**Hand-over after the visit to a rack-server maker**

They need a hot-swap fan module for 1U servers. Six or seven stand side by side and blow front to back. Volume is 300,000 a year. It is a mid-price product: cost counts, but so does a dead server.

**Needs**
- Each module moves 0.6 m³/min against 300 Pa.
- 12 V ±10%, at most 1.6 A running; the server sets the speed by PWM.
- A technician swaps it with the server running and the lid off: straight up, straight down, no tools, under a minute, at most 20 N.
- No opening over moving blades wider than 5.5 mm, at either end.
- Disks sit nearby, so no hard contact with the chassis.
- Runs day and night for five years in air up to 50 °C.
- Moulded plastics to UL 94 V-0. Mass up to 110 g.

**The chassis, which is fixed**
- Module pitch 49 mm; clear height 43 mm; fan axis 21 mm above the floor.
- Two 1 mm sheet walls, 64.7 mm apart between centres, cut away over a 38 mm airway. Each has two open-topped slots, 6.5 mm wide and 32 mm apart. They seat 16 mm above the axis in the front wall and 16 mm below it in the rear wall.
- The rear wall stops 10 mm below the axis. Behind it, 31 mm is free.
- The chassis blocks return air above and below the modules. Between modules we must, to a gap of 1 mm or less.
- Header: two rows of three upright 0.64 mm square posts, 2.54 mm apart, 5.84 mm long, rows along the airflow. Its centre is 17 mm behind the rear wall's centre and 18.7 mm right of the axis, seen from the rear, within ±0.4 mm. Its plastic face is 11 mm below the axis.
- It carries 12 V, ground, presence, PWM and two speed signals. Ground must make first, presence last.

We have moulding, stamping, turning, die casting, grinding, winding, board assembly and a rubber press, with suppliers for bearings, magnets, springs, cables, fasteners and plating.

# The design

**What the bay dictates**

The clear height of 43 mm allows a 40 mm square body. The duty is 0.01 m³/s at 300 Pa. The worst handling load is 20 N up or down at the header, well behind the fan. Everything else is continuous running.

**Getting 300 Pa out of 40 mm**

1. **Two impellers turn opposite ways.** Between a 24.4 mm hub and the duct there is about 655 mm² of annulus, so air leaves at 15 m/s and carries 140 Pa of velocity pressure. One impeller at 15,800 rpm has a mean blade speed of 25 m/s. Without vanes behind it, its ideal limit is ½ × 1.2 × 25.3² = 384 Pa, which leaves 244 Pa static before losses. At two-thirds efficiency it would need about 20,700 rpm. A second rotor turns the swirl into pressure instead. It runs at 12,200 rpm.

2. **Five blades, three struts, four blades.** These counts share no factor, so blades never all pass the struts together. The blades span 48° and 44°, and 5 × 48° and 4 × 44° both stay below 360°. They do not overlap along the axis, so a plain two-part mould releases them.

3. **The body is 56 mm long.** The chassis walls are 64.7 mm apart, and the middle of each mounting groove lies 4.35 mm outside the fan.

**Getting two motors into one duct**

4. **The duct splits between the motors**, into 30 and 26 mm frames. A one-piece duct would bury both shafts' retaining rings. Split, each ring is pushed on sideways in a 12 mm recess at the joint. The struts meet in pairs as three fixed vanes.

5. **A bayonet joins the frames.** Long screws would need the corner holes that the mounts use. Two 1.8 mm lugs turn 13° into 1.77 mm slots, so they wedge by 0.03 mm, and two detents hold the angle.

6. **The frames are PBT-GF30 V0.** They hold about 17 cm³, or 26 g. Die-cast aluminium would add some 20 g and take the module from 96 g past 110 g.

7. **Each motor sits inside its hub.** A 22 mm steel cup carries a four-pole ring magnet round an 18 mm stator, with a 0.3 mm gap at its narrowest. The gap widens along each pole shoe, so the rotor parks off its dead point and starts the right way. The outlet motor has 44 turns per coil against 33, and so runs slower on the same PWM signal.

8. **Ball bearings, preloaded.** Sleeve bearings are cheaper, but five years at this speed in 50 °C air rules them out. Two 3 × 7 × 3 bearings stand 12 mm apart between centres in a brass tube. A spring of about 1.2 N/mm, compressed 2 mm, presses with 2.4 N and takes out their play.

**Lifting out without a tool or a hard contact**

9. **Four silicone pins drop into the slots.** A latched sled would need sheet and rubber in the 3 mm left above and below the body. The pins take only 0.7 mm there: their 9.4 mm heads have a 6.5 mm groove that the wall enters, so only rubber carries the fan.

10. **The plug rides on the module.** A loose plug on a cable would be a second job for the technician. An arm on the outlet guard reaches 32 mm behind the fan and holds the plug over the header. The hand pinches a green tab and the arm, and lifts.

11. **The plug floats 0.5 mm each way**, because a fixed one would fight a header that is 0.4 mm off. Funnels 2.3 mm wide gather the 0.64 mm posts from up to (2.3 − 0.64) / 2 = 0.83 mm off. The contacts grip 2.1 mm behind the plug's face for ground, 3.1 mm for presence and 2.6 mm for the rest, which sets the order of making.

12. **Catches hold the guard's lower edge.** A 20 N push at the plug pries it off with 20 × 21.3 / 31.2 = 14 N, mostly on the plug's side. Rubber pins would stretch, so two catches reach behind the flange.

**Air that tries to go back, and fingers**

13. **A wide plate covers the inlet.** Bodies 40 mm wide at 49 mm pitch leave 9 × 40 = 360 mm² open beside each fan, over half the annulus. The plate is 48.4 mm wide and leaves 0.6 mm. Its cap, ring and four spokes leave 4.8 mm openings.

14. **The outlet guard has two rings**, two spokes and the arm. The inner ring alone would leave up to 10.5 mm open, with blades some 2 mm behind the face, where fingers reach for the tab and could be cut. The outer ring is 1 mm wide. It leaves 14.4 − 9.5 = 4.9 mm inside it and, aslant to the duct's mouth, √(4.6² + 2²) = 5 mm outside it. It stands no taller than the inner one, so the fingers keep their room, but it covers 94 of the 655 mm² of annulus, which costs flow.

**Making 300,000 a year**

- Frames: injection moulded round the bearing tubes, with slides. Tube and duct bore are then centred by one tool, which protects the tip gap of about 0.45 to 0.65 mm.
- Impellers: PBT-GF30 V0, moulded over the cups.
- Guard and seal plate: PC-ABS V0. Plug housing and winding insulators: PA6 V0. All are injection moulded with draft, and windows in guard and plate let the mould reach their hooks.
- Cups: drawn DC01 steel, zinc plated. Laminations and contacts: progressive dies.
- Tubes: turned brass. Bushes: cold-headed brass. Shafts: stainless 420, hardened and centreless ground.
- Pins: pressed silicone, parted along the axis.
- Driver boards: FR4, etched and reflowed. Preload springs: coiled steel. Labels and tape: die-cut film.
- Bought: bearings, magnets, retaining rings, push rivets, terminal pins, wire, leads and sleeve.

**Order of assembly**

1. Fit insulators and terminal pins to the stack, wind it, and solder the board on.
2. Glue the stator on the tube and tuck the leads into their strut.
3. Stake the bush in the cup, press in the shaft, glue in the magnet, and balance.
4. Bond the bearings, fit spring and rotor, and push the retaining ring on from the joint side.
5. Push the frames together and twist until the detents click.
6. Fit plate and guard, set the rivets, and pull the pins through.
7. Sleeve and crimp the leads and load the plug. Support the arm and snap the plug in.
8. Tape, label, run and test.

**Check against the brief**

| Target | Verdict |
|---|---|
| 0.6 m³/min at 300 Pa | To be tested with the outlet's second ring, also at 10.8 V. Without that ring I estimate 360 Pa at 0.7 m³/min, and at 10.8 V 0.9² × 360 = 292 Pa at 0.9 × 0.7 = 0.63 m³/min. The ring covers a seventh of the annulus, so at 10.8 V the module may fall short. If it does, the windings get a tenth fewer turns, for 16.8 / 10.8 = 1.56 A there. That is only 0.04 A under the limit, on an estimated power that must be measured first. The driver boards must then hold that speed from 10.8 V up, as the fans would otherwise draw 1.56 × (12 / 10.8)² = 1.9 A at 12 V |
| 1.6 A running | At 12 V, met by my estimate: rated 16.8 W / 12 V = 1.4 A. At 13.2 V, not shown: left alone, that would grow with the square of the voltage to 1.4 × 1.1² = 1.7 A. So above 12 V the driver boards must hold the fans to their 12 V speed, for 16.8 / 13.2 = 1.3 A. That circuit isn't in the model yet; to be tested, also at 13.2 V |
| PWM speed control, two speed signals | Wired to both driver boards, each with its own speed contact. Their circuit must be designed before release, then tested. The header's pin order is not in the brief and must be asked of the buyer |
| No tools, under a minute | No tools: met. Time: to be tested |
| 20 N to plug or pull | To be tested; estimate 16 N in, 10 N out |
| Openings up to 5.5 mm | Met: 4.8 mm at the inlet, 5 mm at the outlet |
| No hard contact | Met at the mounts. The plug's hooks may rest on its flange, so vibration there is to be tested, and a soft layer must part them if it carries over |
| Five years at 50 °C | To be tested; grease life decides |
| V-0 mouldings | We injection mould V-0 grades, but the rating depends on thickness and is to be shown for our walls, the thinnest of which are 0.44 mm, with edges of 0.24 mm between the plug's funnels and 0.2 mm at the ducts' mouths beside the lead notches. The bought rivets are ordered in PA6 V0, as plain PA6 would miss the rating; the silicone's rating is to be shown |
| 110 g | Met, 96 g |
| 49 mm pitch, gap up to 1 mm | Met, 0.6 mm. The arm reaches 26.8 mm from the axis, into free space behind its neighbour; the end bay must leave that room, which the buyer has yet to confirm |
| 43 mm height | Met; pin heads end 1.3 mm below the lid, but only 0.3 mm above the floor |
| 31 mm behind the rear wall | Met, 27.2 mm from its rear face |
| Header within ±0.4 mm | **Missed**: of the 0.5 mm float, 0.05 mm goes to the plug's nominal offset and 0.05 mm to play at the pins, which leaves nothing along the airflow for moulding tolerances. A plug at the far end of its float also lies up to 0.5 + 0.05 + 0.05 + 0.4 = 1 mm off, beyond the funnels. A light spring must centre it, to be tested against the push of its leads, and the float must grow by the tolerances, still to be added up |
| Ground first, presence last | Met, in 0.5 mm steps, if the module goes down level |
| Mid price, 300,000 a year | Not costed; parts, mould cavities and cycle times must be worked out before release |

**A plug that may miss**

The model that follows has neither the centring spring nor the larger float yet. That holds up release.

**Trade-offs I accept, and what stays open**

- There is no latch. Slots, plug friction and the server's lid keep the module down.
- Open: snapping the plug in strains the hook roots by an estimated 3%, over the 2.5% or so that PC-ABS takes once. The near hook needs a longer, thinner root, as a shorter lip would hold too little once the float grows, and then a trial. It stays a one-time fit.
- The arm lifts by an estimated 0.5 mm as the plug mates. With 0.3 mm left above the header and 0.2 mm of play under the hooks, the posts still reach 5.84 − 0.3 − 0.2 − 0.5 = 4.8 mm in, past the last grip at 3.1 mm.
- Noise is not estimated and must be measured.

design.py (build123d, millimetres) builds the pieces and their assembly, and ends with product, the parts list, where each made piece names the folder of its shop programs. Its other words: bodies: what moves as one, the first standing still; joins: how the copies of a body hold; joints: a tree, each at 0 in the pose drawn; flexible: thin and springy; springs: their two ends; cables: drawn only; order: each copy with the way it comes from, and how far; show: about six seconds of the product at work; stands: false if it is held, hung or bolted down; mounted: what a wall, door or bench holds; set: formed after fitting; part_of: the larger machine; in_place: wound, tied or threaded where it sits; yearly: how many are made in a year; spec: the ratings, loads, sizes and flows of such a product; turn: leaves its place by turning; tools: tool points with their payload; tolerances: datums, sizes and fits that matter, by piece. Part 1 of 2:

FILE: design.py
"""Hot-swap counter-rotating server fan module, 40 x 40 x 56, 12 V."""
from math import atan, cos, degrees, radians, sin, tan

from build123d import *


# Frames: z = 0 is the joint face, z runs to the open end, y is up
FACE, HOLE_PITCH, HOLE_D = 40, 32, 3.5  # fan 40 standard face
OUTLET_L, INLET_L = 26, 30
CORNER_R, FLANGE_T = 3, 4.4
DUCT_R, BORE_R = 20.2, 18.75
PAD_W, PAD_FOOT = 15, (17.5, 9.8)  # the flats on the duct, and where their shoulders run out
FLARE_R, FLARE_L, FLARE_FLAT = 20, 3, 38.2  # bell mouth
BASE_D, BASE_T, BOSS_D, BOSS_H = 24, 1.4, 14.6, 5.2  # motor base
RECESS_D = 12  # the retaining ring lies beside the shaft here, and is pushed on sideways
STRUT_W, STRUT_H, LEAD_STRUT_W = 2, 3.9, 4.8
LEAD_ANGLE, GROOVE_W, GROOVE_H, GROOVE_R = 55, 2.4, 2.8, 7.6  # the leads' way out
KEEPER_R, KEEPER_W, KEEPER_T = (15.5, 17.5), 1.3, 0.6  # holds the leads in their groove
NOTCH_X0, NOTCH_X1, SLIT_W = 9.3, 13.4, 1.4
BRIDGE_X0, BRIDGE_X1, BAR_T, BAR_W = 7.8, 13.5, 1, 1.6
EAR_FROM, EAR_BACK, EAR_OVER, EAR_HOLE_D = 10.5, 4.5, 3.5, 3.2
LEAD_EAR_X, LEAD_EAR_CHAMFER = 13.6, (2.9, 2.4)
STOP_EAR_OVER, LUG_T, LUG_END, TWIST = 1.3, 1.8, 12.8, 13
LUG_NOSE, LUG_RAMP, LUG_WEDGE = 0.8, 15, 0.03  # the lugs wedge the halves together
DETENT_ANGLE, DETENT_R, DETENT_H = 130, 1, 0.3
PLAY, FIT, DRAFT = 0.1, 0.2, 0.6

# Motor, in the frames' coordinates
BEARING_BORE, BEARING_D, BEARING_W, INNER_RING_D, BEARING_Z = 3, 7, 3, 4.3, (2, 14)  # 683
SHAFT_D, SHAFT_Z0, SHAFT_Z1 = BEARING_BORE - 0.01, 0.4, 24  # the inner rings slide, so that the spring can preload them
SEAT_BORE, EDGE = BEARING_D + 0.02, 0.2  # the thin outer rings are bonded, and keep their play
CLIP_GROOVE_D, CLIP_D, CLIP_T = 1.9, 4.5, 0.5  # DIN 6799
TUBE_D, TUBE_BORE, TUBE_Z0, TUBE_Z1, FOOT_D, FOOT_Z1 = 8.6, 6.2, BEARING_Z[0], 19, 10.4, 6
KEY_D, KEY_Z, KEY_W = 9.6, 2.8, 1.1  # groove that the base is moulded into
BOARD_D, BOARD_T = 24, 0.8
PAD_R, PAD_ANGLES, HALL_R, HALL_ANGLE = 9.8, (-18, -6, 6, 18), 8, 135  # the Hall sensor stands between two pole shoes
TERMINAL_D, TERMINAL_L, TERMINAL_R, TERMINAL_ANGLES, POST_D, POST_H = 0.6, 4, 6.8, (-45, 45), 1.6, 1.8
POLES, STATOR_D, YOKE_D, TOOTH_W, SHOE_T, SHOE_SHIFT, SLOT_W = 4, 18, 11.2, 2.6, 1.3, 0.45, 1.4
LAMINATION_T, LAMINATIONS, PEG_D, PEG_H, PEG_R = 0.5, 16, 1, 0.25, 5.4
LINER_T, SHOE_CLEAR, COLLAR_H, GUARD_GAP, COIL_T, COIL_END = 0.6, 0.3, 2.6, 4.2, 2.4, 1.8
STACK_Z, STACK_H = FOOT_Z1 + BOARD_T + COLLAR_H, LAMINATIONS * LAMINATION_T
AIR_GAP, MAGNET_L = 0.3, 10
CUP_D, CUP_T, CUP_R, CUP_Z0, CUP_Z1 = 22, 0.8, 1.6, 7.8, 22.5
CUP_KEY_D, CUP_KEY_R, CUP_KEYS = 2, 6.8, 4
BUSH_HEAD_D, BUSH_NECK_D, BUSH_RIM_D, BUSH_RIM_T, BUSH_NOSE_D, BUSH_Z0 = 7.5, 5.5, 6.3, 0.4, 4.4, 20
BUSH_BORE = SHAFT_D - 0.02  # this press fit alone holds the rotor on its shaft
SPRING_D, SPRING_WIRE, SPRING_FREE = 4.2, 0.4, 5
SPRING_Z = BEARING_Z[1] + BEARING_W
PRESS, GLUE = 0.01, 0.05
STATOR_BORE, MAGNET_D, MAGNET_BORE = TUBE_D + GLUE, CUP_D - 2 * CUP_T - GLUE, STATOR_D + 2 * AIR_GAP

# Impellers
HUB_R, TIP_R, HUB_GAP, HUB_EDGE_R = 12.2, 18.4, 0.8, 1.4
HUB_FLOOR, HUB_RIM_R, HUB_EYE_R, RIB_T, RIBS = 1, 9.6, 4.3, 0.9, 6
BLADE_T, BLADE_Z0, BLADE_CORNER_R, BLADE_STEPS = 1.1, 9.5, 2.5, 6
BLADE_TAPER = 0.6  # how far a blade thins toward its edges
INLET_BLADES = dict(length=INLET_L, count=5, span=48, camber=0.5)
OUTLET_BLADES = dict(length=OUTLET_L, count=4, span=-44, camber=-0.5)

# Guard and seal plate: z = 0 lies on the fan, y is up
GUARD_T, GUARD_X0, GUARD_X1 = 2.6, -21.7, 23.4
WINDOW_X0, WINDOW_X1, WINDOW_Y0, WINDOW_Y1, SEAT_FROM = -18.8, 19.5, -18.3, 17.6, 11.7
RIM_CHAMFER, SEAT_R, GATE_X, GATE_Y = 0.4, 1.5, 8.1, (16.6, 13.6)  # the gate passes the leads
RING_R, RING_BORE_R, RING_Z0, RING_Z1 = 9.5, 7, 2, 5
FINGER_RING = (14.4, 15.4)  # inner and outer radius; it keeps fingers off the blades
SPOKE_W, SPOKE_ANGLES, SPOKE_KNEE, SPOKE_RAMP = 2.3, (120, 240), 16.5, 2.5
TAB_W, TAB_END, TAB_T, TAB_RIB_W, TAB_RIB_Y = 10.6, 13.5, 1.5, 1.1, 7.7
ARM_Y, ARM_T, ARM_ROOT_X, ARM_END, ARM_LIP_H = -1.3, 1.4, 17, 32, 5.2
GUSSET_X, GUSSET_T, GUSSET_H, GUSSET_END, GUSSET_TIP, GUSSET_R, KNEE_Z = 21.1, 1.3, 7.6, 12, 1.8, 14.5, 3.8
HOOK_T, HOOK_L, HOOK_LIP, HOOK_H, HOOK_RAMP, HOOK_FOOT = 1.2, 8.5, 1.6, 3.8, 1.2, 2
RAIL_H = 0.7  # the near hook reaches below the arm
BRACE_T, SPINE_T, SPINE_H, SPINE_Y = 1.4, 1.4, 4, 15  # ribs under the arm and behind the rim
SIDE_TAB_T, SIDE_TAB_L, SIDE_TAB_W, SIDE_TAB_Y = 1.2, 5.7, 3.6, 11.2
CATCH_X, CATCH_W = 18.3, SIDE_TAB_W - FIT
PLATE_W, PLATE_T, WING_X0, WING_X1, WING_T = 45.4, 1.8, 21, 24.2, 1.1
PEEP_X, PEEP_H = (19.2, 21), 1.2  # the windows over the plate's hooks run on above them
MOUTH_D, CAP_D, PLATE_SPOKE_W, PLATE_RING_W, SEAT_D = 38.2, 16, 2, 1.5, 7.6

# Plug: z = 0 is the underside of its flange; 2 x 3 ways for 0.64 square pins
PLUG_X, PLUG_OUT, FLOAT = 18.7, 21.3, 0.5
PLUG_FLANGE, PLUG_BODY, PLUG_WELL = (12.8, 17.6, 2), (8, 8.4, 9.4), (8, 8.6, 1)
PIT_D, PIT_AT, MARK, MARK_Y, MARK_DEPTH = 1.6, (-4.6, 7), (2.6, 1.3), 6.2, 0.15
PLUG_KEY = (1.2, 1.4)  # a rib on the end toward the fan
LEAD_IN_W, LEAD_IN_H, LEAD_IN_L = 0.7, 1.5, HOOK_L + 3 * FLOAT  # steep chamfer under the flange, which spreads the near hook
WAY_PITCH, WAY_W, WAY_X0, WAY_X1 = 2.54, 2.1, 0.33, 3.2
SUPPLY, PRESENT, GROUND, PWM, TACH_1, TACH_2 = range(6)  # the plug's ways
WAY_FLOORS = (1.7, 2.2, 1.2, 1.7, 1.7, 1.7)  # ground makes first and presence last
ENTRY, THROAT = 2.3, 0.8  # funnels, which gather more than the float
LATCH_W, LATCH_Z0, LATCH_Z1 = 0.9, 0.3, 3.3

# Contact for 0.64 square posts 5.84 long, and one or two 26 AWG leads; y runs from its nose
CONTACT_T, CONTACT_W, CONTACT_H, CONTACT_R, K_FACTOR = 0.25, 2, 2.7, 0.5, 0.43
BOX_Y, BOX_L, NECK_STEP, BARREL_L, CLASP_L = 4.1, 2.2, 0.4, 1.2, 0.8
BEAM_W, BEAM_L, BEAM_ANGLE, LIP_L, LIP_ANGLE = 1.8, 3, 11.5, 0.5, 42  # each presses the post with 1.7 N
TONGUE_W, LANCE_W, LANCE_Y, LANCE_L, LANCE_ANGLE, LANCE_SLOT = 1.8, 0.5, 0.4, 2.75, 5.5, 0.25
BOX_BENDS = [(90, CONTACT_H - CONTACT_R - CONTACT_T)]  # (angle, straight[, radius]) of each wall
NECK_BENDS, PINCH_BENDS = [(90, 0.1)], [(90, 0.2, 0.2)]
BARREL_BENDS, CLASP_BENDS = [(90, 0.05, 0.2), (170, 0.05, 0.09)], [(90, 0.6), (90, 0.2)]  # as crimped on strands and insulation
WEB_W, BARREL_Y = CONTACT_W - 2 * (CONTACT_R + CONTACT_T), BOX_Y + BOX_L + NECK_STEP
CLASP_Y = BARREL_Y + BARREL_L + NECK_STEP
NEUTRAL_R = CONTACT_R + K_FACTOR * CONTACT_T

# Mounts, leads and labels
GRIP, PLATE_GRIP = GUARD_T + FLANGE_T, PLATE_T + FLANGE_T
NECK_L = GRIP - 0.6  # as moulded; it is stretched in place
HEAD_D, HEAD_H, HEAD_GROOVE_D, HEAD_GROOVE_Z = 9.4, 3.9, 6.5, (1.2, 2.3)
CONE_D, CONE_L, CONE_SLIT, TAIL_D, BALL_D, BALL_Z = 5.2, 4, 0.5, 2.6, 3.4, 22.2
RIVET_HEAD_D, RIVET_HEAD_H, RIVET_BARB_D, RIVET_TIP = 6.4, 1.5, 4.2, 3
LEAD_D, SLEEVE_D, SLEEVE_T = 1, 5.2, 0.3
SLEEVE_PATH = [(11.2, 17.4, 4.6), (13.2, 17, 11.5), (15.6, 14.8, 17), (17.9, 9.8, 22.8)]
LOOP_AT, LOOP_R = (-5.8, -5.5, 4.2), 4.5
FILM_T, TOP_LABEL, SIDE_LABEL, TAPE, TAPE_X = 0.15, (13.5, 21, 1.2), (14, 11, 0.6), (10.2, FLANGE_T, 0.2), 9.9  # width, length, corner

HALF = FACE / 2
AXIS_Z = (HOLE_PITCH + HEAD_D) / 2
CRADLE = PLUG_FLANGE[0] / 2 + FLOAT
SLEEVE = Edge.make_spline([Vector(p) for p in SLEEVE_PATH])
SLOPE = tan(radians(DRAFT))
UP = (Align.CENTER, Align.CENTER, Align.MIN)


def polar(r, angle, z=0):
    return Vector(r * cos(radians(angle)), r * sin(radians(angle)), z)


def turned(*profile):
    """A solid of revolution about z from (r, z) corners."""
    with BuildPart() as solid:
        with BuildSketch(Plane.XZ):
            Polygon(*profile, align=None)
        revolve()
    return solid.part


def patch(x0, x1, y0, y1):
    """A rectangle between its edges."""
    return Pos((x0 + x1) / 2, (y0 + y1) / 2) * Face.make_rect(abs(x1 - x0), abs(y1 - y0))


def corner_block(faces, z0, z1, inner_r=DUCT_R - 0.5):
    """What the faces cover of the fan's square outside the duct, from z0 to z1."""
    with BuildPart() as block:
        with BuildSketch(Plane.XY.offset(z0)):
            add(faces)
            RectangleRounded(FACE, FACE, CORNER_R, mode=Mode.INTERSECT)
            Circle(inner_r, mode=Mode.SUBTRACT)
        extrude(amount=z1 - z0)
    return block.part


def keeper():
    return patch(*KEEPER_R, -GROOVE_W / 2, KEEPER_W - GROOVE_W / 2)


def round_flange(length):
    """The end flange before it is cut square; its back leans, so that the mould's slides draw."""
    rim, back = FACE * 0.75, length - FLANGE_T
    return turned((0, back), (DUCT_R, back), (rim, back + 2 * SLOPE * (rim - DUCT_R)), (rim, length), (0, length))


def frame_body(length, hand, pad_z):
    """Duct, end flange, struts and motor base; the leads leave toward hand * x."""
    lead_angle = 90 - hand * (90 - LEAD_ANGLE)
    with BuildPart() as frame:
        Cylinder(DUCT_R, length, align=UP)
        add(round_flange(length))
        with BuildSketch():
            RectangleRounded(FACE, FACE, CORNER_R)
        extrude(amount=length, mode=Mode.INTERSECT)
        with BuildSketch(Plane.XY.offset(pad_z)), PolarLocations(0, 4):
            Polygon((HALF, -PAD_W / 2), (HALF, PAD_W / 2), PAD_FOOT, (PAD_FOOT[0], -PAD_FOOT[1]), align=None)
        extrude(amount=length - pad_z)
        Cone(BORE_R, BORE_R + length * SLOPE, length, align=UP, mode=Mode.SUBTRACT)
        with BuildPart(Plane.XY.offset(length - FLARE_L), mode=Mode.SUBTRACT):
            Cone(BORE_R, FLARE_R, FLARE_L, align=UP)
            Box(FLARE_FLAT, FLARE_FLAT, FLARE_L, align=UP, mode=Mode.INTERSECT)
        with Locations((0, 0, length)), GridLocations(HOLE_PITCH, HOLE_PITCH, 2, 2):
            Hole(HOLE_D / 2, FLANGE_T)
        # Motor base, keyed into the groove of the bearing tube, with the recess for the retaining ring
        add(turned((RECESS_D / 2 + PLAY, 0), (BASE_D / 2, 0), (BASE_D / 2 - PLAY, STRUT_H), (BASE_D / 2 - BASE_T + PLAY, STRUT_H), (BASE_D / 2 - BASE_T, BASE_T),
                   (BOSS_D / 2, BASE_T), (BOSS_D / 2 - PLAY, KEY_Z + KEY_W), (FOOT_D / 2 + 0.6, BOSS_H), (FOOT_D / 2, BOSS_H), (FOOT_D / 2, KEY_Z + KEY_W),
                   (KEY_D / 2, KEY_Z + KEY_W), (KEY_D / 2, KEY_Z), (FOOT_D / 2, KEY_Z), (FOOT_D / 2, TUBE_Z0), (RECESS_D / 2, TUBE_Z0)))
        # Three struts, which pair up with the other frame's as fixed vanes
        for turn, width in ((0, LEAD_STRUT_W), (120, STRUT_W), (240, STRUT_W)):
            with BuildSketch(Plane.YZ.rotated((0, 0, lead_angle + turn)).offset(BASE_D / 2 - BASE_T / 2)):
                Trapezoid(width, STRUT_H, 82, align=(Align.CENTER, Align.MIN))
            extrude(amount=BORE_R + BASE_T - BASE_D / 2 - PLAY)
        # The leads drop through a window in the base, and are tucked under a keeper in the strut's groove
        joint = Plane.XY.rotated((0, 0, lead_angle))
        with BuildSketch(joint):
            add([patch(GROOVE_R, FACE, -GROOVE_W / 2, GROOVE_W / 2), patch(GROOVE_R, BASE_D / 2 - BASE_T - 0.4, -GROOVE_W, GROOVE_W)])
            add(keeper(), mode=Mode.SUBTRACT)
        extrude(amount=GROOVE_H, mode=Mode.SUBTRACT)
        with BuildSketch(joint.offset(KEEPER_T)):
            add(keeper())
        extrude(amount=STRUT_H, mode=Mode.SUBTRACT)
        # Half of the bridge that keeps the leads down
        add(corner_block(patch(hand * BRIDGE_X0, hand * (NOTCH_X0 + 0.3), 0, HALF), 0, pad_z))
        add(corner_block(patch(hand * BRIDGE_X0, hand * BRIDGE_X1, HALF - BAR_T, HALF), pad_z - BAR_W, pad_z))
    return frame.part


def lead_notch(hand, length, top=HALF):
    return corner_block(patch(hand * NOTCH_X0, hand * NOTCH_X1, 0, top), length - FLANGE_T - 1, length, DUCT_R)


def detent_grooves():
    with BuildPart() as grooves:
        with Locations(*[polar(DUCT_R + DETENT_H - DETENT_R, DETENT_ANGLE + turn + side, -EAR_OVER) for turn in (0, TWIST) for side in (0, 180)]):
            Cylinder(DETENT_R + PLAY / 2, EAR_OVER, align=UP)
    return grooves.solids()


def make_outlet_frame():
    lead_ear = Face(Wire.make_polygon([(LEAD_EAR_X, EAR_FROM), (HALF, EAR_FROM), (HALF, HALF), (LEAD_EAR_X + LEAD_EAR_CHAMFER[0], HALF), (LEAD_EAR_X, HALF - LEAD_EAR_CHAMFER[1])]))
    ears = [patch(-HALF, -EAR_FROM, EAR_FROM, HALF), patch(EAR_FROM, HALF, -HALF, -EAR_FROM), lead_ear]
    with BuildPart() as frame:
        add(frame_body(OUTLET_L, 1, EAR_BACK))
        add(lead_notch(1, OUTLET_L), mode=Mode.SUBTRACT)
        # Three ears reach over the inlet frame's duct and centre it; bands tie them along the sides
        add(corner_block([*ears, patch(EAR_FROM, HALF, -EAR_FROM, EAR_FROM), patch(-HALF, -EAR_FROM, PLAY - EAR_FROM, EAR_FROM)], 0, EAR_BACK))
        add(corner_block(patch(-HALF, -EAR_FROM, -LUG_END, 0), STOP_EAR_OVER + PLAY, EAR_BACK))
        add(corner_block(ears, -EAR_OVER, 0, DUCT_R + PLAY))
        # Two opposite ears have a bayonet slot, and grooves for a detent: one lets it in, one holds it
        add(corner_block([patch(-HALF, 0, 0, LUG_END + PLAY), patch(0, HALF, -LUG_END - PLAY, 0)], LUG_WEDGE - LUG_T, 0), mode=Mode.SUBTRACT)
        add(detent_grooves(), mode=Mode.SUBTRACT)
        with Locations((0, 0, EAR_BACK)), Locations(*[(sx * HOLE_PITCH / 2, sy * HOLE_PITCH / 2) for sx, sy in ((-1, 1), (1, 1), (1, -1))]):
            Hole(EAR_HOLE_D / 2, EAR_BACK + EAR_OVER)  # no chamfer, which would lock the core pin
    return frame.part


def make_inlet_frame():
    stop_ear = patch(EAR_FROM, HALF, -HALF, -EAR_FROM)
    lug = corner_block(patch(EAR_FROM, HALF, 0, LUG_END), 0, LUG_T).split(Plane((0, LUG_END - LUG_NOSE, LUG_T), z_dir=Vector(0, tan(radians(LUG_RAMP)), 1)), Keep.BOTTOM)
    with BuildPart() as frame:
        add(frame_body(INLET_L, -1, EAR_OVER + PLAY))
        # The spare lead notch is closed to a slit
        add(lead_notch(-1, INLET_L, HALF - BAR_T), mode=Mode.SUBTRACT)
        add(corner_block(patch(-NOTCH_X0 - SLIT_W, -NOTCH_X0, 0, HALF), INLET_L - FLANGE_T - 1, INLET_L, DUCT_R), mode=Mode.SUBTRACT)
        # Two bayonet lugs with ramps at their noses, the ear that ends the twist, and two opposite detents
        with PolarLocations(0, 2):
            add(lug)
        add(corner_block(stop_ear, 0, EAR_OVER))
        add(corner_block(stop_ear, -STOP_EAR_OVER, 0, DUCT_R + PLAY))
        with Locations((HOLE_PITCH / 2, -HOLE_PITCH / 2)):
            Hole(EAR_HOLE_D / 2, EAR_OVER)
        with BuildSketch():
            with PolarLocations(DUCT_R + DETENT_H - DETENT_R, 2, 180 - DETENT_ANGLE):
                Circle(DETENT_R)
            Circle(DUCT_R - 0.5, mode=Mode.SUBTRACT)
        extrude(amount=EAR_OVER - 0.5)
    return frame.part


def blade_line(length, span, camber, **_):
    """Angle, height and axial thickness of a blade's radial sections, from its low end to its high end."""
    rise = length - HUB_GAP - HUB_EDGE_R - BLADE_T / 2 - BLADE_Z0
    for k in range(BLADE_STEPS + 1):
        u = k / BLADE_STEPS
        steep = rise * (1 + camber * (1 - 2 * u)) / radians(abs(span)) / HUB_R
        yield span * (1.01 * u - 0.005), BLADE_Z0 + rise * (u + camber * u * (1 - u)), BLADE_T * (1 + (1 - BLADE_TAPER * (1 - 2 * u) ** 2) * ((1 + steep**2) ** 0.5 - 1))


def fan_loft(sections, r0, r1):
    """A loft through radial rectangles (angle, z0, z1)."""
    with BuildPart() as solid:
        for angle, z0, z1 in sections:
            with BuildSketch(Plane.XZ.rotated((0, 0, angle))):
                add(patch(r0, r1, z0, z1))
        loft()
    return solid.part


def under_blade(blades, r1):
    """The room below a blade's middle surface."""
    return fan_loft([(angle, CUP_Z0 - 1, z) for angle, z, _ in blade_line(**blades)], HUB_R - 0.6, r1)

def impeller(blades):
    top = blades["length"] - HUB_GAP
    floor, height = CUP_Z1 + HUB_FLOOR, top - CUP_Z0
    lean = (top - floor) * 2 * SLOPE
    with BuildPart() as blade:
        add(fan_loft([(angle, z - t / 2, z + t / 2) for angle, z, t in blade_line(**blades)], HUB_R - 0.8, TIP_R + 1))
        with BuildSketch() as plan:
            with BuildLine():
                tip = CenterArc((0, 0), TIP_R, 0, blades["span"])
                Polyline(tip @ 1, (0, 0), tip @ 0)
            make_face()
            fillet(plan.vertices().sort_by_distance((0, 0, 0))[1:], BLADE_CORNER_R)
        extrude(amount=top, dir=(0, 0, 1), mode=Mode.INTERSECT)
    with BuildPart() as counter_draft:  # under each blade the hub tapers the other way
        with Locations((0, 0, CUP_Z0)):
            Cone(HUB_R + 0.02, HUB_R + 0.02 + height * 1.5 * SLOPE, height, align=UP)
        add(under_blade(blades, TIP_R), mode=Mode.INTERSECT)
    with BuildPart() as wheel:
        with Locations((0, 0, CUP_Z0)):
            Cone(HUB_R, HUB_R - height * 1.5 * SLOPE, height, align=UP)
        fillet(wheel.edges().sort_by(Axis.Z)[-1], HUB_EDGE_R)
        # Pockets between ribs for the putty with which the finished rotor is balanced to G6.3
        with BuildPart(mode=Mode.SUBTRACT):
            add(turned((HUB_EYE_R + RIB_T + 2 * lean, floor), (HUB_RIM_R - lean, floor), (HUB_RIM_R, top), (HUB_EYE_R + RIB_T + lean, top)))
            with BuildSketch(Plane.XY.offset(floor)), PolarLocations(HUB_RIM_R / 2 + 1, RIBS):
                Rectangle(HUB_RIM_R - 1, RIB_T + 2 * lean)
            extrude(amount=top - floor, taper=2 * DRAFT, mode=Mode.SUBTRACT)
        add(turned((0, CUP_Z1), (HUB_EYE_R, CUP_Z1), (HUB_EYE_R + lean, top), (0, top)), mode=Mode.SUBTRACT)
        with PolarLocations(0, blades["count"]):
            add(blade.part)
            add(counter_draft.part)
        add(cup_solid(CUP_D / 2, CUP_Z1, CUP_R + CUP_T), mode=Mode.SUBTRACT)
        with Locations((0, 0, CUP_Z1 - CUP_T)), PolarLocations(CUP_KEY_R, CUP_KEYS):
            Cylinder(CUP_KEY_D / 2, CUP_T, align=UP)
    return wheel.part


def make_inlet_impeller():
    return impeller(INLET_BLADES)


def make_outlet_impeller():
    return impeller(OUTLET_BLADES)


def cup_solid(r, top, edge_r, bottom=CUP_Z0):
    with BuildPart() as solid:
        with Locations((0, 0, bottom)):
            Cylinder(r, top - bottom, align=UP)
        fillet(solid.edges().sort_by(Axis.Z)[-1], edge_r)
    return solid.part


def make_rotor_cup():
    with BuildPart() as cup:
        add(cup_solid(CUP_D / 2, CUP_Z1, CUP_R + CUP_T))
        add(cup_solid(CUP_D / 2 - CUP_T, CUP_Z1 - CUP_T, CUP_R), mode=Mode.SUBTRACT)
        Hole(BUSH_NECK_D / 2)
        with PolarLocations(CUP_KEY_R, CUP_KEYS):
            Hole(CUP_KEY_D / 2)
    return cup.part


def make_bush():
    bore, seat = BUSH_BORE / 2, CUP_Z1 - CUP_T
    return turned((bore, BUSH_Z0), (BUSH_NOSE_D / 2, BUSH_Z0), (BUSH_NOSE_D / 2, seat - BUSH_RIM_T), (BUSH_RIM_D / 2, seat - BUSH_RIM_T), (BUSH_RIM_D / 2, seat),
                  (BUSH_NECK_D / 2, seat), (BUSH_NECK_D / 2, CUP_Z1), (BUSH_HEAD_D / 2, CUP_Z1), (BUSH_HEAD_D / 2, SHAFT_Z1), (bore, SHAFT_Z1))


def make_shaft():
    with BuildPart() as shaft:
        with Locations((0, 0, SHAFT_Z0)):
            Cylinder(SHAFT_D / 2, SHAFT_Z1 - SHAFT_Z0, align=UP)
        chamfer(shaft.edges().filter_by(GeomType.CIRCLE), EDGE)
        add(ring(SHAFT_D + 1, CLIP_GROOVE_D, BEARING_Z[0] - CLIP_T - PLAY, CLIP_T + PLAY), mode=Mode.SUBTRACT)
    return shaft.part


def ring(outer_d, inner_d, z, height):
    with BuildPart() as solid:
        with BuildSketch(Plane.XY.offset(z)):
            Circle(outer_d / 2)
            Circle(inner_d / 2, mode=Mode.SUBTRACT)
        extrude(amount=height)
    return solid.part


def make_bearing_tube():
    with BuildPart() as tube:
        with Locations((0, 0, TUBE_Z0)):
            Cylinder(FOOT_D / 2, FOOT_Z1 - TUBE_Z0, align=UP)
            Cylinder(TUBE_D / 2, TUBE_Z1 - TUBE_Z0, align=UP)
        add(ring(FOOT_D + 1, KEY_D, KEY_Z, KEY_W), mode=Mode.SUBTRACT)
        Hole(TUBE_BORE / 2)
        Cylinder(SEAT_BORE / 2, BEARING_Z[0] + BEARING_W, align=UP, mode=Mode.SUBTRACT)
        with Locations((0, 0, BEARING_Z[1])):
            Cylinder(SEAT_BORE / 2, TUBE_Z1, align=UP, mode=Mode.SUBTRACT)
        ends = tube.edges().filter_by(GeomType.CIRCLE).group_by(Axis.Z)
        chamfer(ends[0].sort_by(SortBy.RADIUS)[:1] + ends[-1], EDGE)
    return tube.part


def make_spring():
    return ring(SPRING_D, SPRING_D - 2 * SPRING_WIRE, 0, BUSH_Z0 - SPRING_Z)


def make_inner_ring():
    return ring(INNER_RING_D, BEARING_BORE, 0, BEARING_W)


def make_outer_ring():
    # Balls, cage and shields are one with the ring
    with BuildPart() as race:
        add(ring(BEARING_D, BEARING_D - 1.2, 0, BEARING_W))
        add(ring(BEARING_D - 1, INNER_RING_D + 0.1, 0.3, BEARING_W - 0.6))
    return race.part


def make_clip():
    with BuildPart() as clip:
        with BuildSketch():
            Circle(CLIP_D / 2)
            Circle(CLIP_GROOVE_D / 2, mode=Mode.SUBTRACT)
            add(patch(0, CLIP_D, -0.8, 0.8), mode=Mode.SUBTRACT)
        extrude(amount=CLIP_T)
    return clip.part


def make_magnet():
    return ring(MAGNET_D, MAGNET_BORE, CUP_Z0, MAGNET_L)


def winding_room(off_teeth=0, off_shoes=0):
    """The slots, less a margin along yoke and teeth, and one along the pole shoes."""
    with BuildSketch() as room:
        Circle(STATOR_D / 2 - SHOE_T - off_shoes)
        Circle(YOKE_D / 2 + off_teeth, mode=Mode.SUBTRACT)
        with PolarLocations(STATOR_D / 2, POLES):
            Rectangle(STATOR_D, TOOTH_W + 2 * off_teeth, mode=Mode.SUBTRACT)
    return room.sketch


def slot_mouths(width, start=TERMINAL_R):
    return [Rot(0, 0, (k + 0.5) * 360 / POLES) * patch(start, STATOR_D, -width / 2, width / 2) for k in range(POLES)]


def stator_star(bore, outer_d, room, slot_w):
    """Yoke, teeth and pole shoes."""
    with BuildSketch() as star:
        Circle(outer_d / 2)
        Circle(bore / 2, mode=Mode.SUBTRACT)
        add([room, *slot_mouths(slot_w)], mode=Mode.SUBTRACT)
    return star.sketch


def make_lamination():
    """The air gap narrows along each shoe the way the rotor turns, so that it parks 6 degrees or more past the dead point and starts forward."""
    with BuildSketch() as relief:
        Polygon((0, 0), (STATOR_D, -STATOR_D), (STATOR_D, STATOR_D), align=None)
        with Locations((0, SHOE_SHIFT)):
            Circle(STATOR_D / 2 - SHOE_SHIFT * sin(radians(180 / POLES)), mode=Mode.SUBTRACT)
    with BuildPart() as lamination:
        with BuildSketch() as outline:
            add(stator_star(STATOR_BORE, STATOR_D, winding_room(), SLOT_W))
            with PolarLocations(0, POLES):
                add(relief.sketch, mode=Mode.SUBTRACT)
            fillet(outline.face().outer_wire().vertices(), LAMINATION_T / 2)
        extrude(amount=LAMINATION_T)
        # Half-sheared pegs lock each sheet into the next, the same way up
        with PolarLocations(PEG_R, POLES):
            Cylinder((PEG_D + PRESS) / 2, LAMINATION_T + PEG_H, align=UP)
        with PolarLocations(PEG_R, POLES):
            Cylinder(PEG_D / 2, PEG_H, align=UP, mode=Mode.SUBTRACT)
    return lamination.part


def make_insulator():
    """An end plate with a collar, two posts for terminal pins, and four guards that hold the turns off the shoes; its liners cover yoke and teeth to the middle of the stack."""
    lined = LINER_T + PLAY / 2
    with BuildPart() as insulator:
        with BuildSketch():
            add(stator_star(TUBE_D + FIT, STATOR_D - SHOE_T, winding_room(lined, SHOE_CLEAR), 2 * SLOT_W))
        extrude(amount=COLLAR_H)
        with BuildSketch(Plane.XY.offset(LINER_T)):
            Circle(STATOR_D / 2 - SHOE_T - SHOE_CLEAR)
            add(slot_mouths(GUARD_GAP))
            Circle(YOKE_D / 2 + LINER_T - FIT, mode=Mode.SUBTRACT)
        extrude(amount=COLLAR_H, mode=Mode.SUBTRACT)
        with BuildPart():
            with BuildSketch() as slots:
                add(winding_room(PLAY / 2, PLAY / 2))
                fillet(slots.vertices(), LAMINATION_T / 2)
            extrude(amount=(PLAY - STACK_H) / 2, taper=0.5)
            with BuildSketch():
                add(winding_room(lined))
            extrude(amount=-STACK_H / 2, taper=-0.5, mode=Mode.SUBTRACT)
        with Locations(*[polar(TERMINAL_R, angle) for angle in TERMINAL_ANGLES]):
            Cylinder(POST_D / 2, POST_H, align=UP)
            Cylinder((TERMINAL_D - PLAY / 2) / 2, POST_H, align=UP, mode=Mode.SUBTRACT)
        with PolarLocations(PEG_R, POLES):
            Cylinder((PEG_D + PLAY) / 2, PEG_H + PLAY / 2, align=UP, mode=Mode.SUBTRACT)
    return insulator.part


def make_terminal_pin():
    with BuildPart() as pin:
        Cylinder(TERMINAL_D / 2, TERMINAL_L, align=UP)
    return pin.part


def make_winding():
    """Four coils in series, with three cross-overs; each end is wrapped round a terminal pin."""
    # The turns of each coil are one solid
    width, height = TOOTH_W + 2 * LINER_T + PLAY, STACK_H + 2 * LINER_T
    inner_d, low, wrap_h = YOKE_D + 2 * LINER_T + PLAY, STACK_Z - LINER_T - COIL_END, LINER_T + COIL_END - POST_H
    with BuildPart() as winding:
        for pole in range(POLES):
            with BuildSketch(Plane.YZ.rotated((0, 0, pole * 360 / POLES)).offset(TUBE_D / 2)), Locations((0, STACK_Z + STACK_H / 2)):
                RectangleRounded(width + 2 * COIL_T, height + 2 * COIL_END, COIL_T)
                Rectangle(width, height, mode=Mode.SUBTRACT)
            extrude(amount=STATOR_D / 2)
        with BuildSketch():
            Circle(STATOR_D / 2 - SHOE_T - SHOE_CLEAR)
            Circle(inner_d / 2, mode=Mode.SUBTRACT)
            add(slot_mouths(POST_D + PLAY, 0), mode=Mode.SUBTRACT)  # the needle's lanes
        extrude(amount=TUBE_Z1 + 1, mode=Mode.INTERSECT)
        with BuildSketch(Plane.XZ.rotated((0, 0, HALL_ANGLE + 180 / POLES))):
            add(patch(inner_d / 2 + 0.03, inner_d / 2 + 0.2, low + PLAY, low + wrap_h - PLAY))
        revolve(revolution_arc=360 - 360 / POLES)
        with Locations(*[polar(TERMINAL_R, angle, low) for angle in TERMINAL_ANGLES]):
            Cylinder(TERMINAL_D / 2 + 0.2, wrap_h, align=UP)
            Cylinder(TERMINAL_D / 2, wrap_h, align=UP, mode=Mode.SUBTRACT)
    return winding.part


def make_board():
    """The terminal pins fix its angle to the stator. Its top faces the motor base, so its angles run the other way."""
    with BuildPart() as board:
        add(ring(BOARD_D, TUBE_D + FIT, 0, BOARD_T))
        with Locations(*[polar(TERMINAL_R, -angle) for angle in TERMINAL_ANGLES]):
            Hole((TERMINAL_D + FIT) / 2)
    return board.part


def side_hooks(y, reach):
    """A tab on each side of the fan's flange, with a gusset that starts at x = reach and a catch that slides in behind the flange."""
    with BuildPart() as tab:
        with BuildSketch():
            add(patch(HALF + PLAY, HALF + PLAY + SIDE_TAB_T, y - SIDE_TAB_W / 2, y + SIDE_TAB_W / 2))
        extrude(amount=-SIDE_TAB_L, taper=DRAFT)
        with BuildSketch(Plane.XZ.offset(-y)):
            Polygon((HALF + 0.7, -SIDE_TAB_L + 0.5), (HALF + SIDE_TAB_T, -SIDE_TAB_L + 0.5), (reach, PLATE_T), (HALF + 0.7, PLATE_T), align=None)
        extrude(amount=0.5, both=True)
        with BuildSketch(Plane.XY.offset(-SIDE_TAB_L)):
            add(patch(CATCH_X, HALF + 0.5, y - CATCH_W / 2, y + CATCH_W / 2))
        extrude(amount=SIDE_TAB_L - FLANGE_T - FIT)
        mirror(about=Plane.YZ)
    return tab.solids()


def make_seal_plate():
    with BuildPart() as plate:
        with BuildSketch():
            Rectangle(PLATE_W, FACE)
            Circle(MOUTH_D / 2, mode=Mode.SUBTRACT)
            # Finger guard
            Circle((MOUTH_D + CAP_D) / 4 + PLATE_RING_W / 2)
            Circle((MOUTH_D + CAP_D) / 4 - PLATE_RING_W / 2, mode=Mode.SUBTRACT)
            Circle(CAP_D / 2)
            with PolarLocations(0, 2, 45, 180):
                Rectangle(FACE, PLATE_SPOKE_W)
        extrude(amount=PLATE_T)
        with BuildSketch(Plane.XY.offset(GUARD_T - WING_T)):
            add([patch(s * WING_X0, s * WING_X1, -HALF, HALF) for s in (-1, 1)])
            # Only the pins stand on seats, so that the rivets' heads stay clear of the chassis
            with Locations((0, HOLE_PITCH / 2)), GridLocations(HOLE_PITCH, 0, 2, 1):
                Circle(SEAT_D / 2)
            Circle(MOUTH_D / 2 + 0.5, mode=Mode.SUBTRACT)
        extrude(amount=WING_T)
        with GridLocations(HOLE_PITCH, HOLE_PITCH, 2, 2):
            Hole(HOLE_D / 2)
        # A window over each hook lets the mould form it
        add(side_hooks(SIDE_TAB_Y, WING_X1))
        with BuildSketch():
            add([catch_window(s) for s in (-1, 1)])
            add([patch(s * PEEP_X[0], s * PEEP_X[1], SIDE_TAB_Y + SIDE_TAB_W / 2, SIDE_TAB_Y + SIDE_TAB_W / 2 + PEEP_H) for s in (-1, 1)])
        extrude(amount=GUARD_T, mode=Mode.SUBTRACT)
    return plate.part


def catch_window(side, reach=HALF + PLAY):
    return patch(side * (CATCH_X - PLAY), side * reach, SIDE_TAB_Y - SIDE_TAB_W / 2, SIDE_TAB_Y + SIDE_TAB_W / 2)


def tab_section(shrink):
    """The pull tab: an arc of the ring with a rib along each edge."""
    with BuildSketch() as section:
        Circle(RING_BORE_R + TAB_T - shrink)
        add([patch(s * (TAB_W / 2 - TAB_RIB_W + shrink), s * TAB_W / 2, 0, TAB_RIB_Y - shrink) for s in (-1, 1)])
        Circle(RING_BORE_R + shrink, mode=Mode.SUBTRACT)
        add(patch(shrink - TAB_W / 2, TAB_W / 2 - shrink, 0, RING_R), mode=Mode.INTERSECT)
    return section.sketch

def make_guard():
    arm = Plane.XZ.offset(-ARM_Y)  # top of the arm; its normal points down
    x0, x1, hook_z = PLUG_X - CRADLE, PLUG_X + CRADLE, PLUG_OUT - HOOK_L / 2
    foot_z, toe_z, key_z = hook_z - HOOK_FOOT, hook_z + HOOK_L + HOOK_FOOT, PLUG_OUT - PLUG_BODY[1] / 2 - PLUG_KEY[1] - FLOAT
    with BuildPart() as guard:
        with BuildSketch() as rim:
            add(patch(GUARD_X0, GUARD_X1, -HALF, HALF))
            fillet(rim.vertices().group_by(Axis.X)[0].sort_by(Axis.Y)[-1], CORNER_R - 0.5)
            with BuildSketch(mode=Mode.SUBTRACT) as window:
                Polygon((WINDOW_X0, -SEAT_FROM), (-SEAT_FROM, -SEAT_FROM), (-SEAT_FROM, WINDOW_Y0), (SEAT_FROM, WINDOW_Y0), (SEAT_FROM, -SEAT_FROM),
                        (WINDOW_X1, -SEAT_FROM), (WINDOW_X1, SEAT_FROM), (NOTCH_X1, SEAT_FROM), (GATE_X, GATE_Y[0] - 1), (GATE_X, WINDOW_Y1),
                        (-SEAT_FROM, WINDOW_Y1), (-SEAT_FROM, SEAT_FROM), (WINDOW_X0, SEAT_FROM), align=None)
                fillet(window.vertices().filter_by(lambda v: abs(abs(v.X) - SEAT_FROM) + abs(abs(v.Y) - SEAT_FROM) < PLAY), SEAT_R)
            Polygon((NOTCH_X0, HALF), (NOTCH_X0, GATE_Y[0]), (NOTCH_X1, GATE_Y[1]), (NOTCH_X1, HALF), align=None, mode=Mode.SUBTRACT)
            with GridLocations(HOLE_PITCH, HOLE_PITCH, 2, 2):
                Circle(HOLE_D / 2, mode=Mode.SUBTRACT)
        extrude(amount=GUARD_T)
        outer = guard.faces().sort_by(Axis.Z)[-1].outer_wire().edges()
        chamfer(outer.filter_by(lambda e: e.center().X < NOTCH_X0 - 1 or e.center().X > NOTCH_X1 + 1), RIM_CHAMFER)
        add(ring(2 * RING_R, 2 * RING_BORE_R, RING_Z0, RING_Z1 - RING_Z0))
        lean = SLOPE * (RING_Z1 - RING_Z0)
        add(turned((FINGER_RING[0], RING_Z0), (FINGER_RING[1], RING_Z0), (FINGER_RING[1] - lean, RING_Z1), (FINGER_RING[0] + lean, RING_Z1)))
        # Two spokes stand the rings off the impeller; the arm is the third
        foot = SPOKE_KNEE + SPOKE_RAMP
        for angle in SPOKE_ANGLES:
            with BuildSketch(Plane.XZ.rotated((0, 0, angle))):
                Polygon((RING_R - 1, RING_Z0), (SPOKE_KNEE, RING_Z0), (foot, 0), (foot + SPOKE_RAMP, 0), (foot + SPOKE_RAMP, GUARD_T),
                        (foot + 0.5, GUARD_T), (SPOKE_KNEE + 0.5, RING_Z1), (RING_R - 1, RING_Z1), align=None)
            extrude(amount=SPOKE_W / 2, both=True)
        with BuildSketch(Plane.XY.offset(RING_Z1)):
            add(tab_section(0))
        with BuildSketch(Plane.XY.offset(TAB_END)):
            add(tab_section(2 * SLOPE * (TAB_END - RING_Z1)))
        loft(ruled=True)
        # Arm, turned down at its end; its window runs out under the hooks
        with BuildSketch(arm):
            Polygon((RING_R - 1, RING_Z0), (ARM_ROOT_X - RING_Z0, RING_Z0), (ARM_ROOT_X, 0), (GUARD_X1, 0), (GUARD_X1, GUARD_T), (x1, GUSSET_END), (x1 + HOOK_T, foot_z), (x1, hook_z), (x1, ARM_END),
                    (x0, ARM_END), (x0, hook_z), (x0 - HOOK_T, foot_z), (RING_R - 0.5, RING_Z1), (RING_R - 1, RING_Z1), align=None)
            with Locations((PLUG_X, PLUG_OUT)):
                Rectangle(2 * (CRADLE + HOOK_T), toe_z - foot_z)
                Rectangle(2 * CRADLE, PLUG_BODY[1] + 2 * FLOAT, mode=Mode.SUBTRACT)
            with Locations((PLUG_X, key_z)):  # notch for the plug's key
                Rectangle(PLUG_KEY[0] + 6 * FLOAT, PLUG_BODY[1], align=(Align.CENTER, Align.MIN), mode=Mode.SUBTRACT)
        extrude(amount=ARM_T)
        with BuildSketch(arm.offset(ARM_T)):
            add(patch(x0, x1, ARM_END - ARM_T, ARM_END))
            # The lip runs back along the far edge as a rib
            Polygon((GUARD_X1 - HOOK_T, GUARD_T), (GUARD_X1, GUARD_T), (x1, GUSSET_END), (x1 + HOOK_T, foot_z), (x1 + HOOK_T, toe_z), (x1, toe_z), (x1, ARM_END), (x1 - HOOK_T, ARM_END),
                    (x1 - HOOK_T, toe_z - HOOK_T), (x1, toe_z - HOOK_T), (x1, foot_z), (x1 - HOOK_T, GUSSET_END), align=None)
        extrude(amount=ARM_LIP_H - ARM_T, taper=DRAFT)
        # A brace from the knee and a cross rib carry the near hook
        with BuildPart():
            with BuildSketch(arm.offset(ARM_T)):
                Polygon((WINDOW_X1, KNEE_Z), (WINDOW_X1 + BRACE_T + FIT, KNEE_Z), (x0 + 2.4 * BRACE_T, key_z - BRACE_T), (x1, key_z - BRACE_T), (x1 + HOOK_T / 2, key_z), (x0 + 2 * BRACE_T, key_z),
                        (x0, hook_z - FLOAT), (x0, toe_z), (x0 - HOOK_T, toe_z), (x0 - HOOK_T, foot_z), (x0, foot_z), align=None)
            extrude(amount=ARM_LIP_H - ARM_T, taper=DRAFT)
            split(bisect_by=Plane((x0 - HOOK_T, ARM_Y - ARM_T - RAIL_H, 0), z_dir=(1, 1.2, 0)))
            split(bisect_by=Plane((0, ARM_Y - ARM_T, toe_z), z_dir=(0, 1, -0.5)))
        with BuildSketch():  # spine behind the rim, beside the fan's flange
            add(patch(HALF + PLAY, HALF + PLAY + SPINE_T, -SIDE_TAB_Y, SPINE_Y))
        extrude(amount=-SPINE_H, taper=DRAFT)
        with BuildSketch(Plane.YZ.offset(WINDOW_X1)):  # knee under the arm
            Polygon((ARM_Y, RING_Z0), (ARM_Y, KNEE_Z + 1), (ARM_Y - ARM_LIP_H, KNEE_Z), (ARM_Y - ARM_LIP_H, RING_Z0), align=None)
        extrude(amount=GUARD_X1 - WINDOW_X1)
        # Gusset, which runs on up the rim as a rib
        with BuildPart():
            with BuildSketch(arm):
                Polygon((GUSSET_X, GUARD_T - 1), (GUARD_X1, GUARD_T - 1), (GUARD_X1, GUARD_T), (x1, GUSSET_END), (x1 - GUSSET_T, GUSSET_END), (GUSSET_X, KNEE_Z), align=None)
            extrude(amount=-GUSSET_H, taper=DRAFT)
            with Locations((x1, ARM_Y + GUSSET_TIP + GUSSET_R, GUSSET_END + 3)):
                Cylinder(GUSSET_R, FACE, rotation=(0, 90, 0), mode=Mode.SUBTRACT)
        with BuildSketch(Plane.XY.offset(GUARD_T)):
            add(patch(GUSSET_X + 0.2, GUSSET_X + GUSSET_T, ARM_Y, HALF - 0.5))
        extrude(amount=0.6)
        # Hooks over the plug's flange, with ramps to snap it in; sloping feet carry them over the window that forms their lips
        under = ARM_Y + PLUG_FLANGE[2] + FIT
        for side in (-1, 1):
            wall, back, tip = (PLUG_X + side * x for x in (CRADLE, CRADLE + HOOK_T, CRADLE - HOOK_LIP))
            with BuildSketch(Plane.XY.offset(hook_z)):
                Polygon((wall, ARM_Y), (back, ARM_Y), (back - side * PLAY, ARM_Y + HOOK_H - 0.5), (back - side * 0.5, ARM_Y + HOOK_H),
                        (tip + side * HOOK_RAMP, ARM_Y + HOOK_H), (tip, ARM_Y + HOOK_H - HOOK_RAMP), (tip, under), (wall, under), align=None)
            extrude(amount=HOOK_L)
            with BuildSketch(Plane.YZ.offset(wall)):
                Polygon((ARM_Y, foot_z), (ARM_Y + HOOK_FOOT, hook_z), (ARM_Y + HOOK_FOOT, hook_z + HOOK_L), (ARM_Y, toe_z), align=None)
            extrude(amount=HOOK_T, dir=(side, 0, 0))
        # These keep the lower edge on the fan when the header pushes the plug up
        add(side_hooks(-SIDE_TAB_Y, -GUARD_X0))
    return guard.part


def way_places():
    """The middle of each way's floor, with x toward the housing's nearer side."""
    return [Rot(0, 0, 180 * (k // 3)) * Pos(WAY_PITCH / 2, (k % 3 - 1) * WAY_PITCH, floor - PLUG_BODY[2]) for k, floor in enumerate(WAY_FLOORS)]


def make_plug_housing():
    bottom, top, funnel = -PLUG_BODY[2], PLUG_FLANGE[2], min(WAY_FLOORS)
    with BuildPart() as plug:
        with BuildSketch():
            RectangleRounded(*PLUG_FLANGE[:2], 2)
        extrude(amount=top)
        fillet(plug.edges().group_by(Axis.Z)[-1], 0.4)
        Box(PLUG_FLANGE[0], HOOK_L + 2 * FLOAT, top, align=UP)  # square edges under the hooks
        with BuildSketch(Plane.XZ), Locations((-PLUG_FLANGE[0] / 2, 0)):
            Polygon((0, 0), (LEAD_IN_W, 0), (0, LEAD_IN_H), align=None)
        extrude(amount=LEAD_IN_L / 2, both=True, mode=Mode.SUBTRACT)
        with BuildSketch():
            Rectangle(*PLUG_BODY[:2])
            add(patch(-PLUG_KEY[0] / 2, PLUG_KEY[0] / 2, 0, PLUG_BODY[1] / 2 + PLUG_KEY[1]))
        extrude(amount=bottom, taper=DRAFT)
        with Locations((0, 0, top - PLUG_WELL[2])):
            Box(*PLUG_WELL, align=UP, mode=Mode.SUBTRACT)
        with BuildSketch(Plane.XY.offset(top)), PolarLocations(0, 2):
            with Locations(PIT_AT):
                Circle(PIT_D / 2)
            with Locations((0, MARK_Y)):
                Rectangle(*MARK)
        extrude(amount=-MARK_DEPTH, mode=Mode.SUBTRACT)
        # Each way has a throat for the header's post, and a window for its contact's lance
        for place, floor in zip(way_places(), WAY_FLOORS):
            depth = top - PLUG_WELL[2] - bottom - floor
            with BuildSketch(Plane(place).offset(depth)), Locations(((WAY_X0 + WAY_X1 - WAY_PITCH) / 2, 0)):
                Rectangle(WAY_X1 - WAY_X0, WAY_W)
            extrude(amount=-depth, taper=0.5, mode=Mode.SUBTRACT)
            with Locations(place):
                Box(THROAT, THROAT, 2 * floor, mode=Mode.SUBTRACT)
                with Locations(((PLUG_BODY[0] - WAY_PITCH) / 2, 0, LATCH_Z0)):
                    Box(2, LATCH_W, LATCH_Z1 - LATCH_Z0, align=UP, mode=Mode.SUBTRACT)
        with BuildSketch(Plane.XY.offset(bottom)), GridLocations(WAY_PITCH, WAY_PITCH, 2, 3):
            Rectangle(ENTRY, ENTRY)
        extrude(amount=funnel, taper=degrees(atan((ENTRY - THROAT) / 2 / funnel)), mode=Mode.SUBTRACT)
        # A notch under each window
        with Locations((0, 0, bottom)), GridLocations(PLUG_BODY[0], WAY_PITCH, 2, 3):
            Box(1.1, LATCH_W + 0.3, funnel / 2, align=UP, mode=Mode.SUBTRACT)
    return plug.part


def bent_strip(start, *bends):
    """Section of a strip that lies on the x axis and, from x = start, takes each (angle, straight[, radius]) in turn."""
    at, heading = (start, CONTACT_T / 2), 0
    with BuildSketch() as section:
        with BuildLine():
            for angle, straight, *radius in bends:
                arc = JernArc(at, polar(1, heading), (radius or [CONTACT_R])[0] + CONTACT_T / 2, angle)
                heading += angle
                at = PolarLine(arc @ 1, straight, heading) @ 1
        trace(line_width=CONTACT_T)
    return section.sketch


def opened(bends):
    """The upright wing that is crimped to these bends."""
    length = sum(radians(angle) * ((radius or [CONTACT_R])[0] + CONTACT_T / 2) + straight for angle, straight, *radius in bends)
    return [(90, length - radians(90) * (CONTACT_R + CONTACT_T / 2))]


def make_contact(crimped=True):
    """A channel on z = 0. Two beams run forward from its walls and pinch the post, over a tongue with a lance; behind, one barrel grips the strands and one the insulation."""
    pinch, barrel, clasp = (PINCH_BENDS, BARREL_BENDS, CLASP_BENDS) if crimped else (NECK_BENDS, opened(BARREL_BENDS), opened(CLASP_BENDS))
    with BuildPart() as contact:
        for y, length, bends in ((BOX_Y, BOX_L, BOX_BENDS), (BARREL_Y, BARREL_L, barrel), (CLASP_Y, CLASP_L, clasp)):
            with BuildSketch(Plane.XZ.offset(-y)):
                add(bent_strip(WEB_W / 2, *bends))
            extrude(amount=-length)
        for y, ends in ((BARREL_Y, (NECK_BENDS, pinch)), (CLASP_Y, (pinch, NECK_BENDS))):
            for at, bends in zip((y - NECK_STEP, y), ends):
                with BuildSketch(Plane.XZ.offset(-at)):
                    add(bent_strip(WEB_W / 2, *bends))
            loft(ruled=True)
        with BuildSketch(Plane((CONTACT_W / 2, BOX_Y, CONTACT_H), (0, -1, 0), (0, 0, -1))):
            add(bent_strip(0, (BEAM_ANGLE, BEAM_L), (-LIP_ANGLE, LIP_L)))
        extrude(amount=BEAM_W)
        mirror(about=Plane.YZ)
        with BuildSketch():
            add([patch(-TONGUE_W / 2, TONGUE_W / 2, 0, BOX_Y - LANCE_SLOT), patch(-WEB_W / 2, WEB_W / 2, 0, CLASP_Y + CLASP_L)])
            add(patch(-LANCE_W / 2 - LANCE_SLOT, LANCE_W / 2 + LANCE_SLOT, LANCE_Y, LANCE_Y + radians(LANCE_ANGLE) * NEUTRAL_R + LANCE_L + LANCE_SLOT), mode=Mode.SUBTRACT)
        extrude(amount=CONTACT_T)
        with BuildSketch(Plane((0, 0, CONTACT_T), (0, 1, 0), (-1, 0, 0))):
            add(bent_strip(LANCE_Y, (LANCE_ANGLE, LANCE_L)))
        extrude(amount=LANCE_W / 2, both=True)
    return contact.part


def make_isolation_pin():
    """z = 0 bears on the plate; the groove in the head drops into a slot of the chassis."""
    g0, g1 = HEAD_GROOVE_Z
    with BuildPart() as pin:
        with BuildSketch(Plane.XZ) as profile:
            Polygon((0, -BALL_Z), (TAIL_D / 2, -BALL_Z), (TAIL_D / 2, -GRIP - CONE_L), (CONE_D / 2, -GRIP - 1), (CONE_D / 2, -NECK_L), (HOLE_D / 2, -NECK_L), (HOLE_D / 2, 0),
                    (HEAD_D / 2, 0), (HEAD_D / 2, g0), (HEAD_GROOVE_D / 2, g0), (HEAD_GROOVE_D / 2, g1), (HEAD_D / 2, g1), (HEAD_D / 2, HEAD_H), (0, HEAD_H), align=None)
            fillet(profile.vertices().filter_by(lambda v: v.X > HEAD_D / 2 - PLAY or abs(v.X - CONE_D / 2) < PLAY), 0.4)
        revolve()
        with Locations((0, 0, -BALL_Z)):
            Sphere(BALL_D / 2)
        # A slit in each side lets the cone fold as it is pulled through
        with Locations((0, 0, -GRIP - CONE_L)), GridLocations(HOLE_D + CONE_D + FIT, 0, 2, 1):
            Box(CONE_D, CONE_SLIT, GRIP + CONE_L - NECK_L, align=UP, mode=Mode.SUBTRACT)
    return pin.part


def make_rivet(grip=GRIP):
    # The centre pin that spreads the legs is one with the head
    with BuildPart() as rivet:
        with BuildSketch(Plane.XZ):
            with BuildLine():
                shank = (HOLE_D - PLAY) / 2
                side = Polyline((0, RIVET_HEAD_H), (0, -grip - RIVET_TIP), (shank - 0.4, -grip - RIVET_TIP), (RIVET_BARB_D / 2, -grip - 0.6), (RIVET_BARB_D / 2, -grip), (shank, -grip),
                                (shank, 0), (RIVET_HEAD_D / 2, 0), (RIVET_HEAD_D / 2, 0.4))
                TangentArc((0, RIVET_HEAD_H), (RIVET_HEAD_D / 2, 0.4), tangent=(1, 0))
            make_face()
        revolve()
        with Locations((0, 0, -grip - RIVET_TIP)):
            Box(1, RIVET_HEAD_D, grip + RIVET_TIP - 1, align=UP, mode=Mode.SUBTRACT)
    return rivet.part


def make_plate_rivet():
    return make_rivet(PLATE_GRIP)


def make_sleeve():
    with BuildPart() as sleeve:
        with BuildSketch(Plane(SLEEVE @ 0, z_dir=SLEEVE % 0)):
            Circle(SLEEVE_D / 2)
            Circle(SLEEVE_D / 2 - SLEEVE_T, mode=Mode.SUBTRACT)
        sweep(path=SLEEVE)
    return sleeve.part


def film(size):
    with BuildPart() as label:
        with BuildSketch():
            RectangleRounded(*size)
        extrude(amount=FILM_T)
    return label.part


def make_top_label():
    return film(TOP_LABEL)


def make_side_label():
    return film(SIDE_LABEL)


def make_tape():
    return film(TAPE)


OUTLET = Location((0, OUTLET_L, AXIS_Z), (90, 0, 0))
INLET = OUTLET * Rot(0, 180, 0)
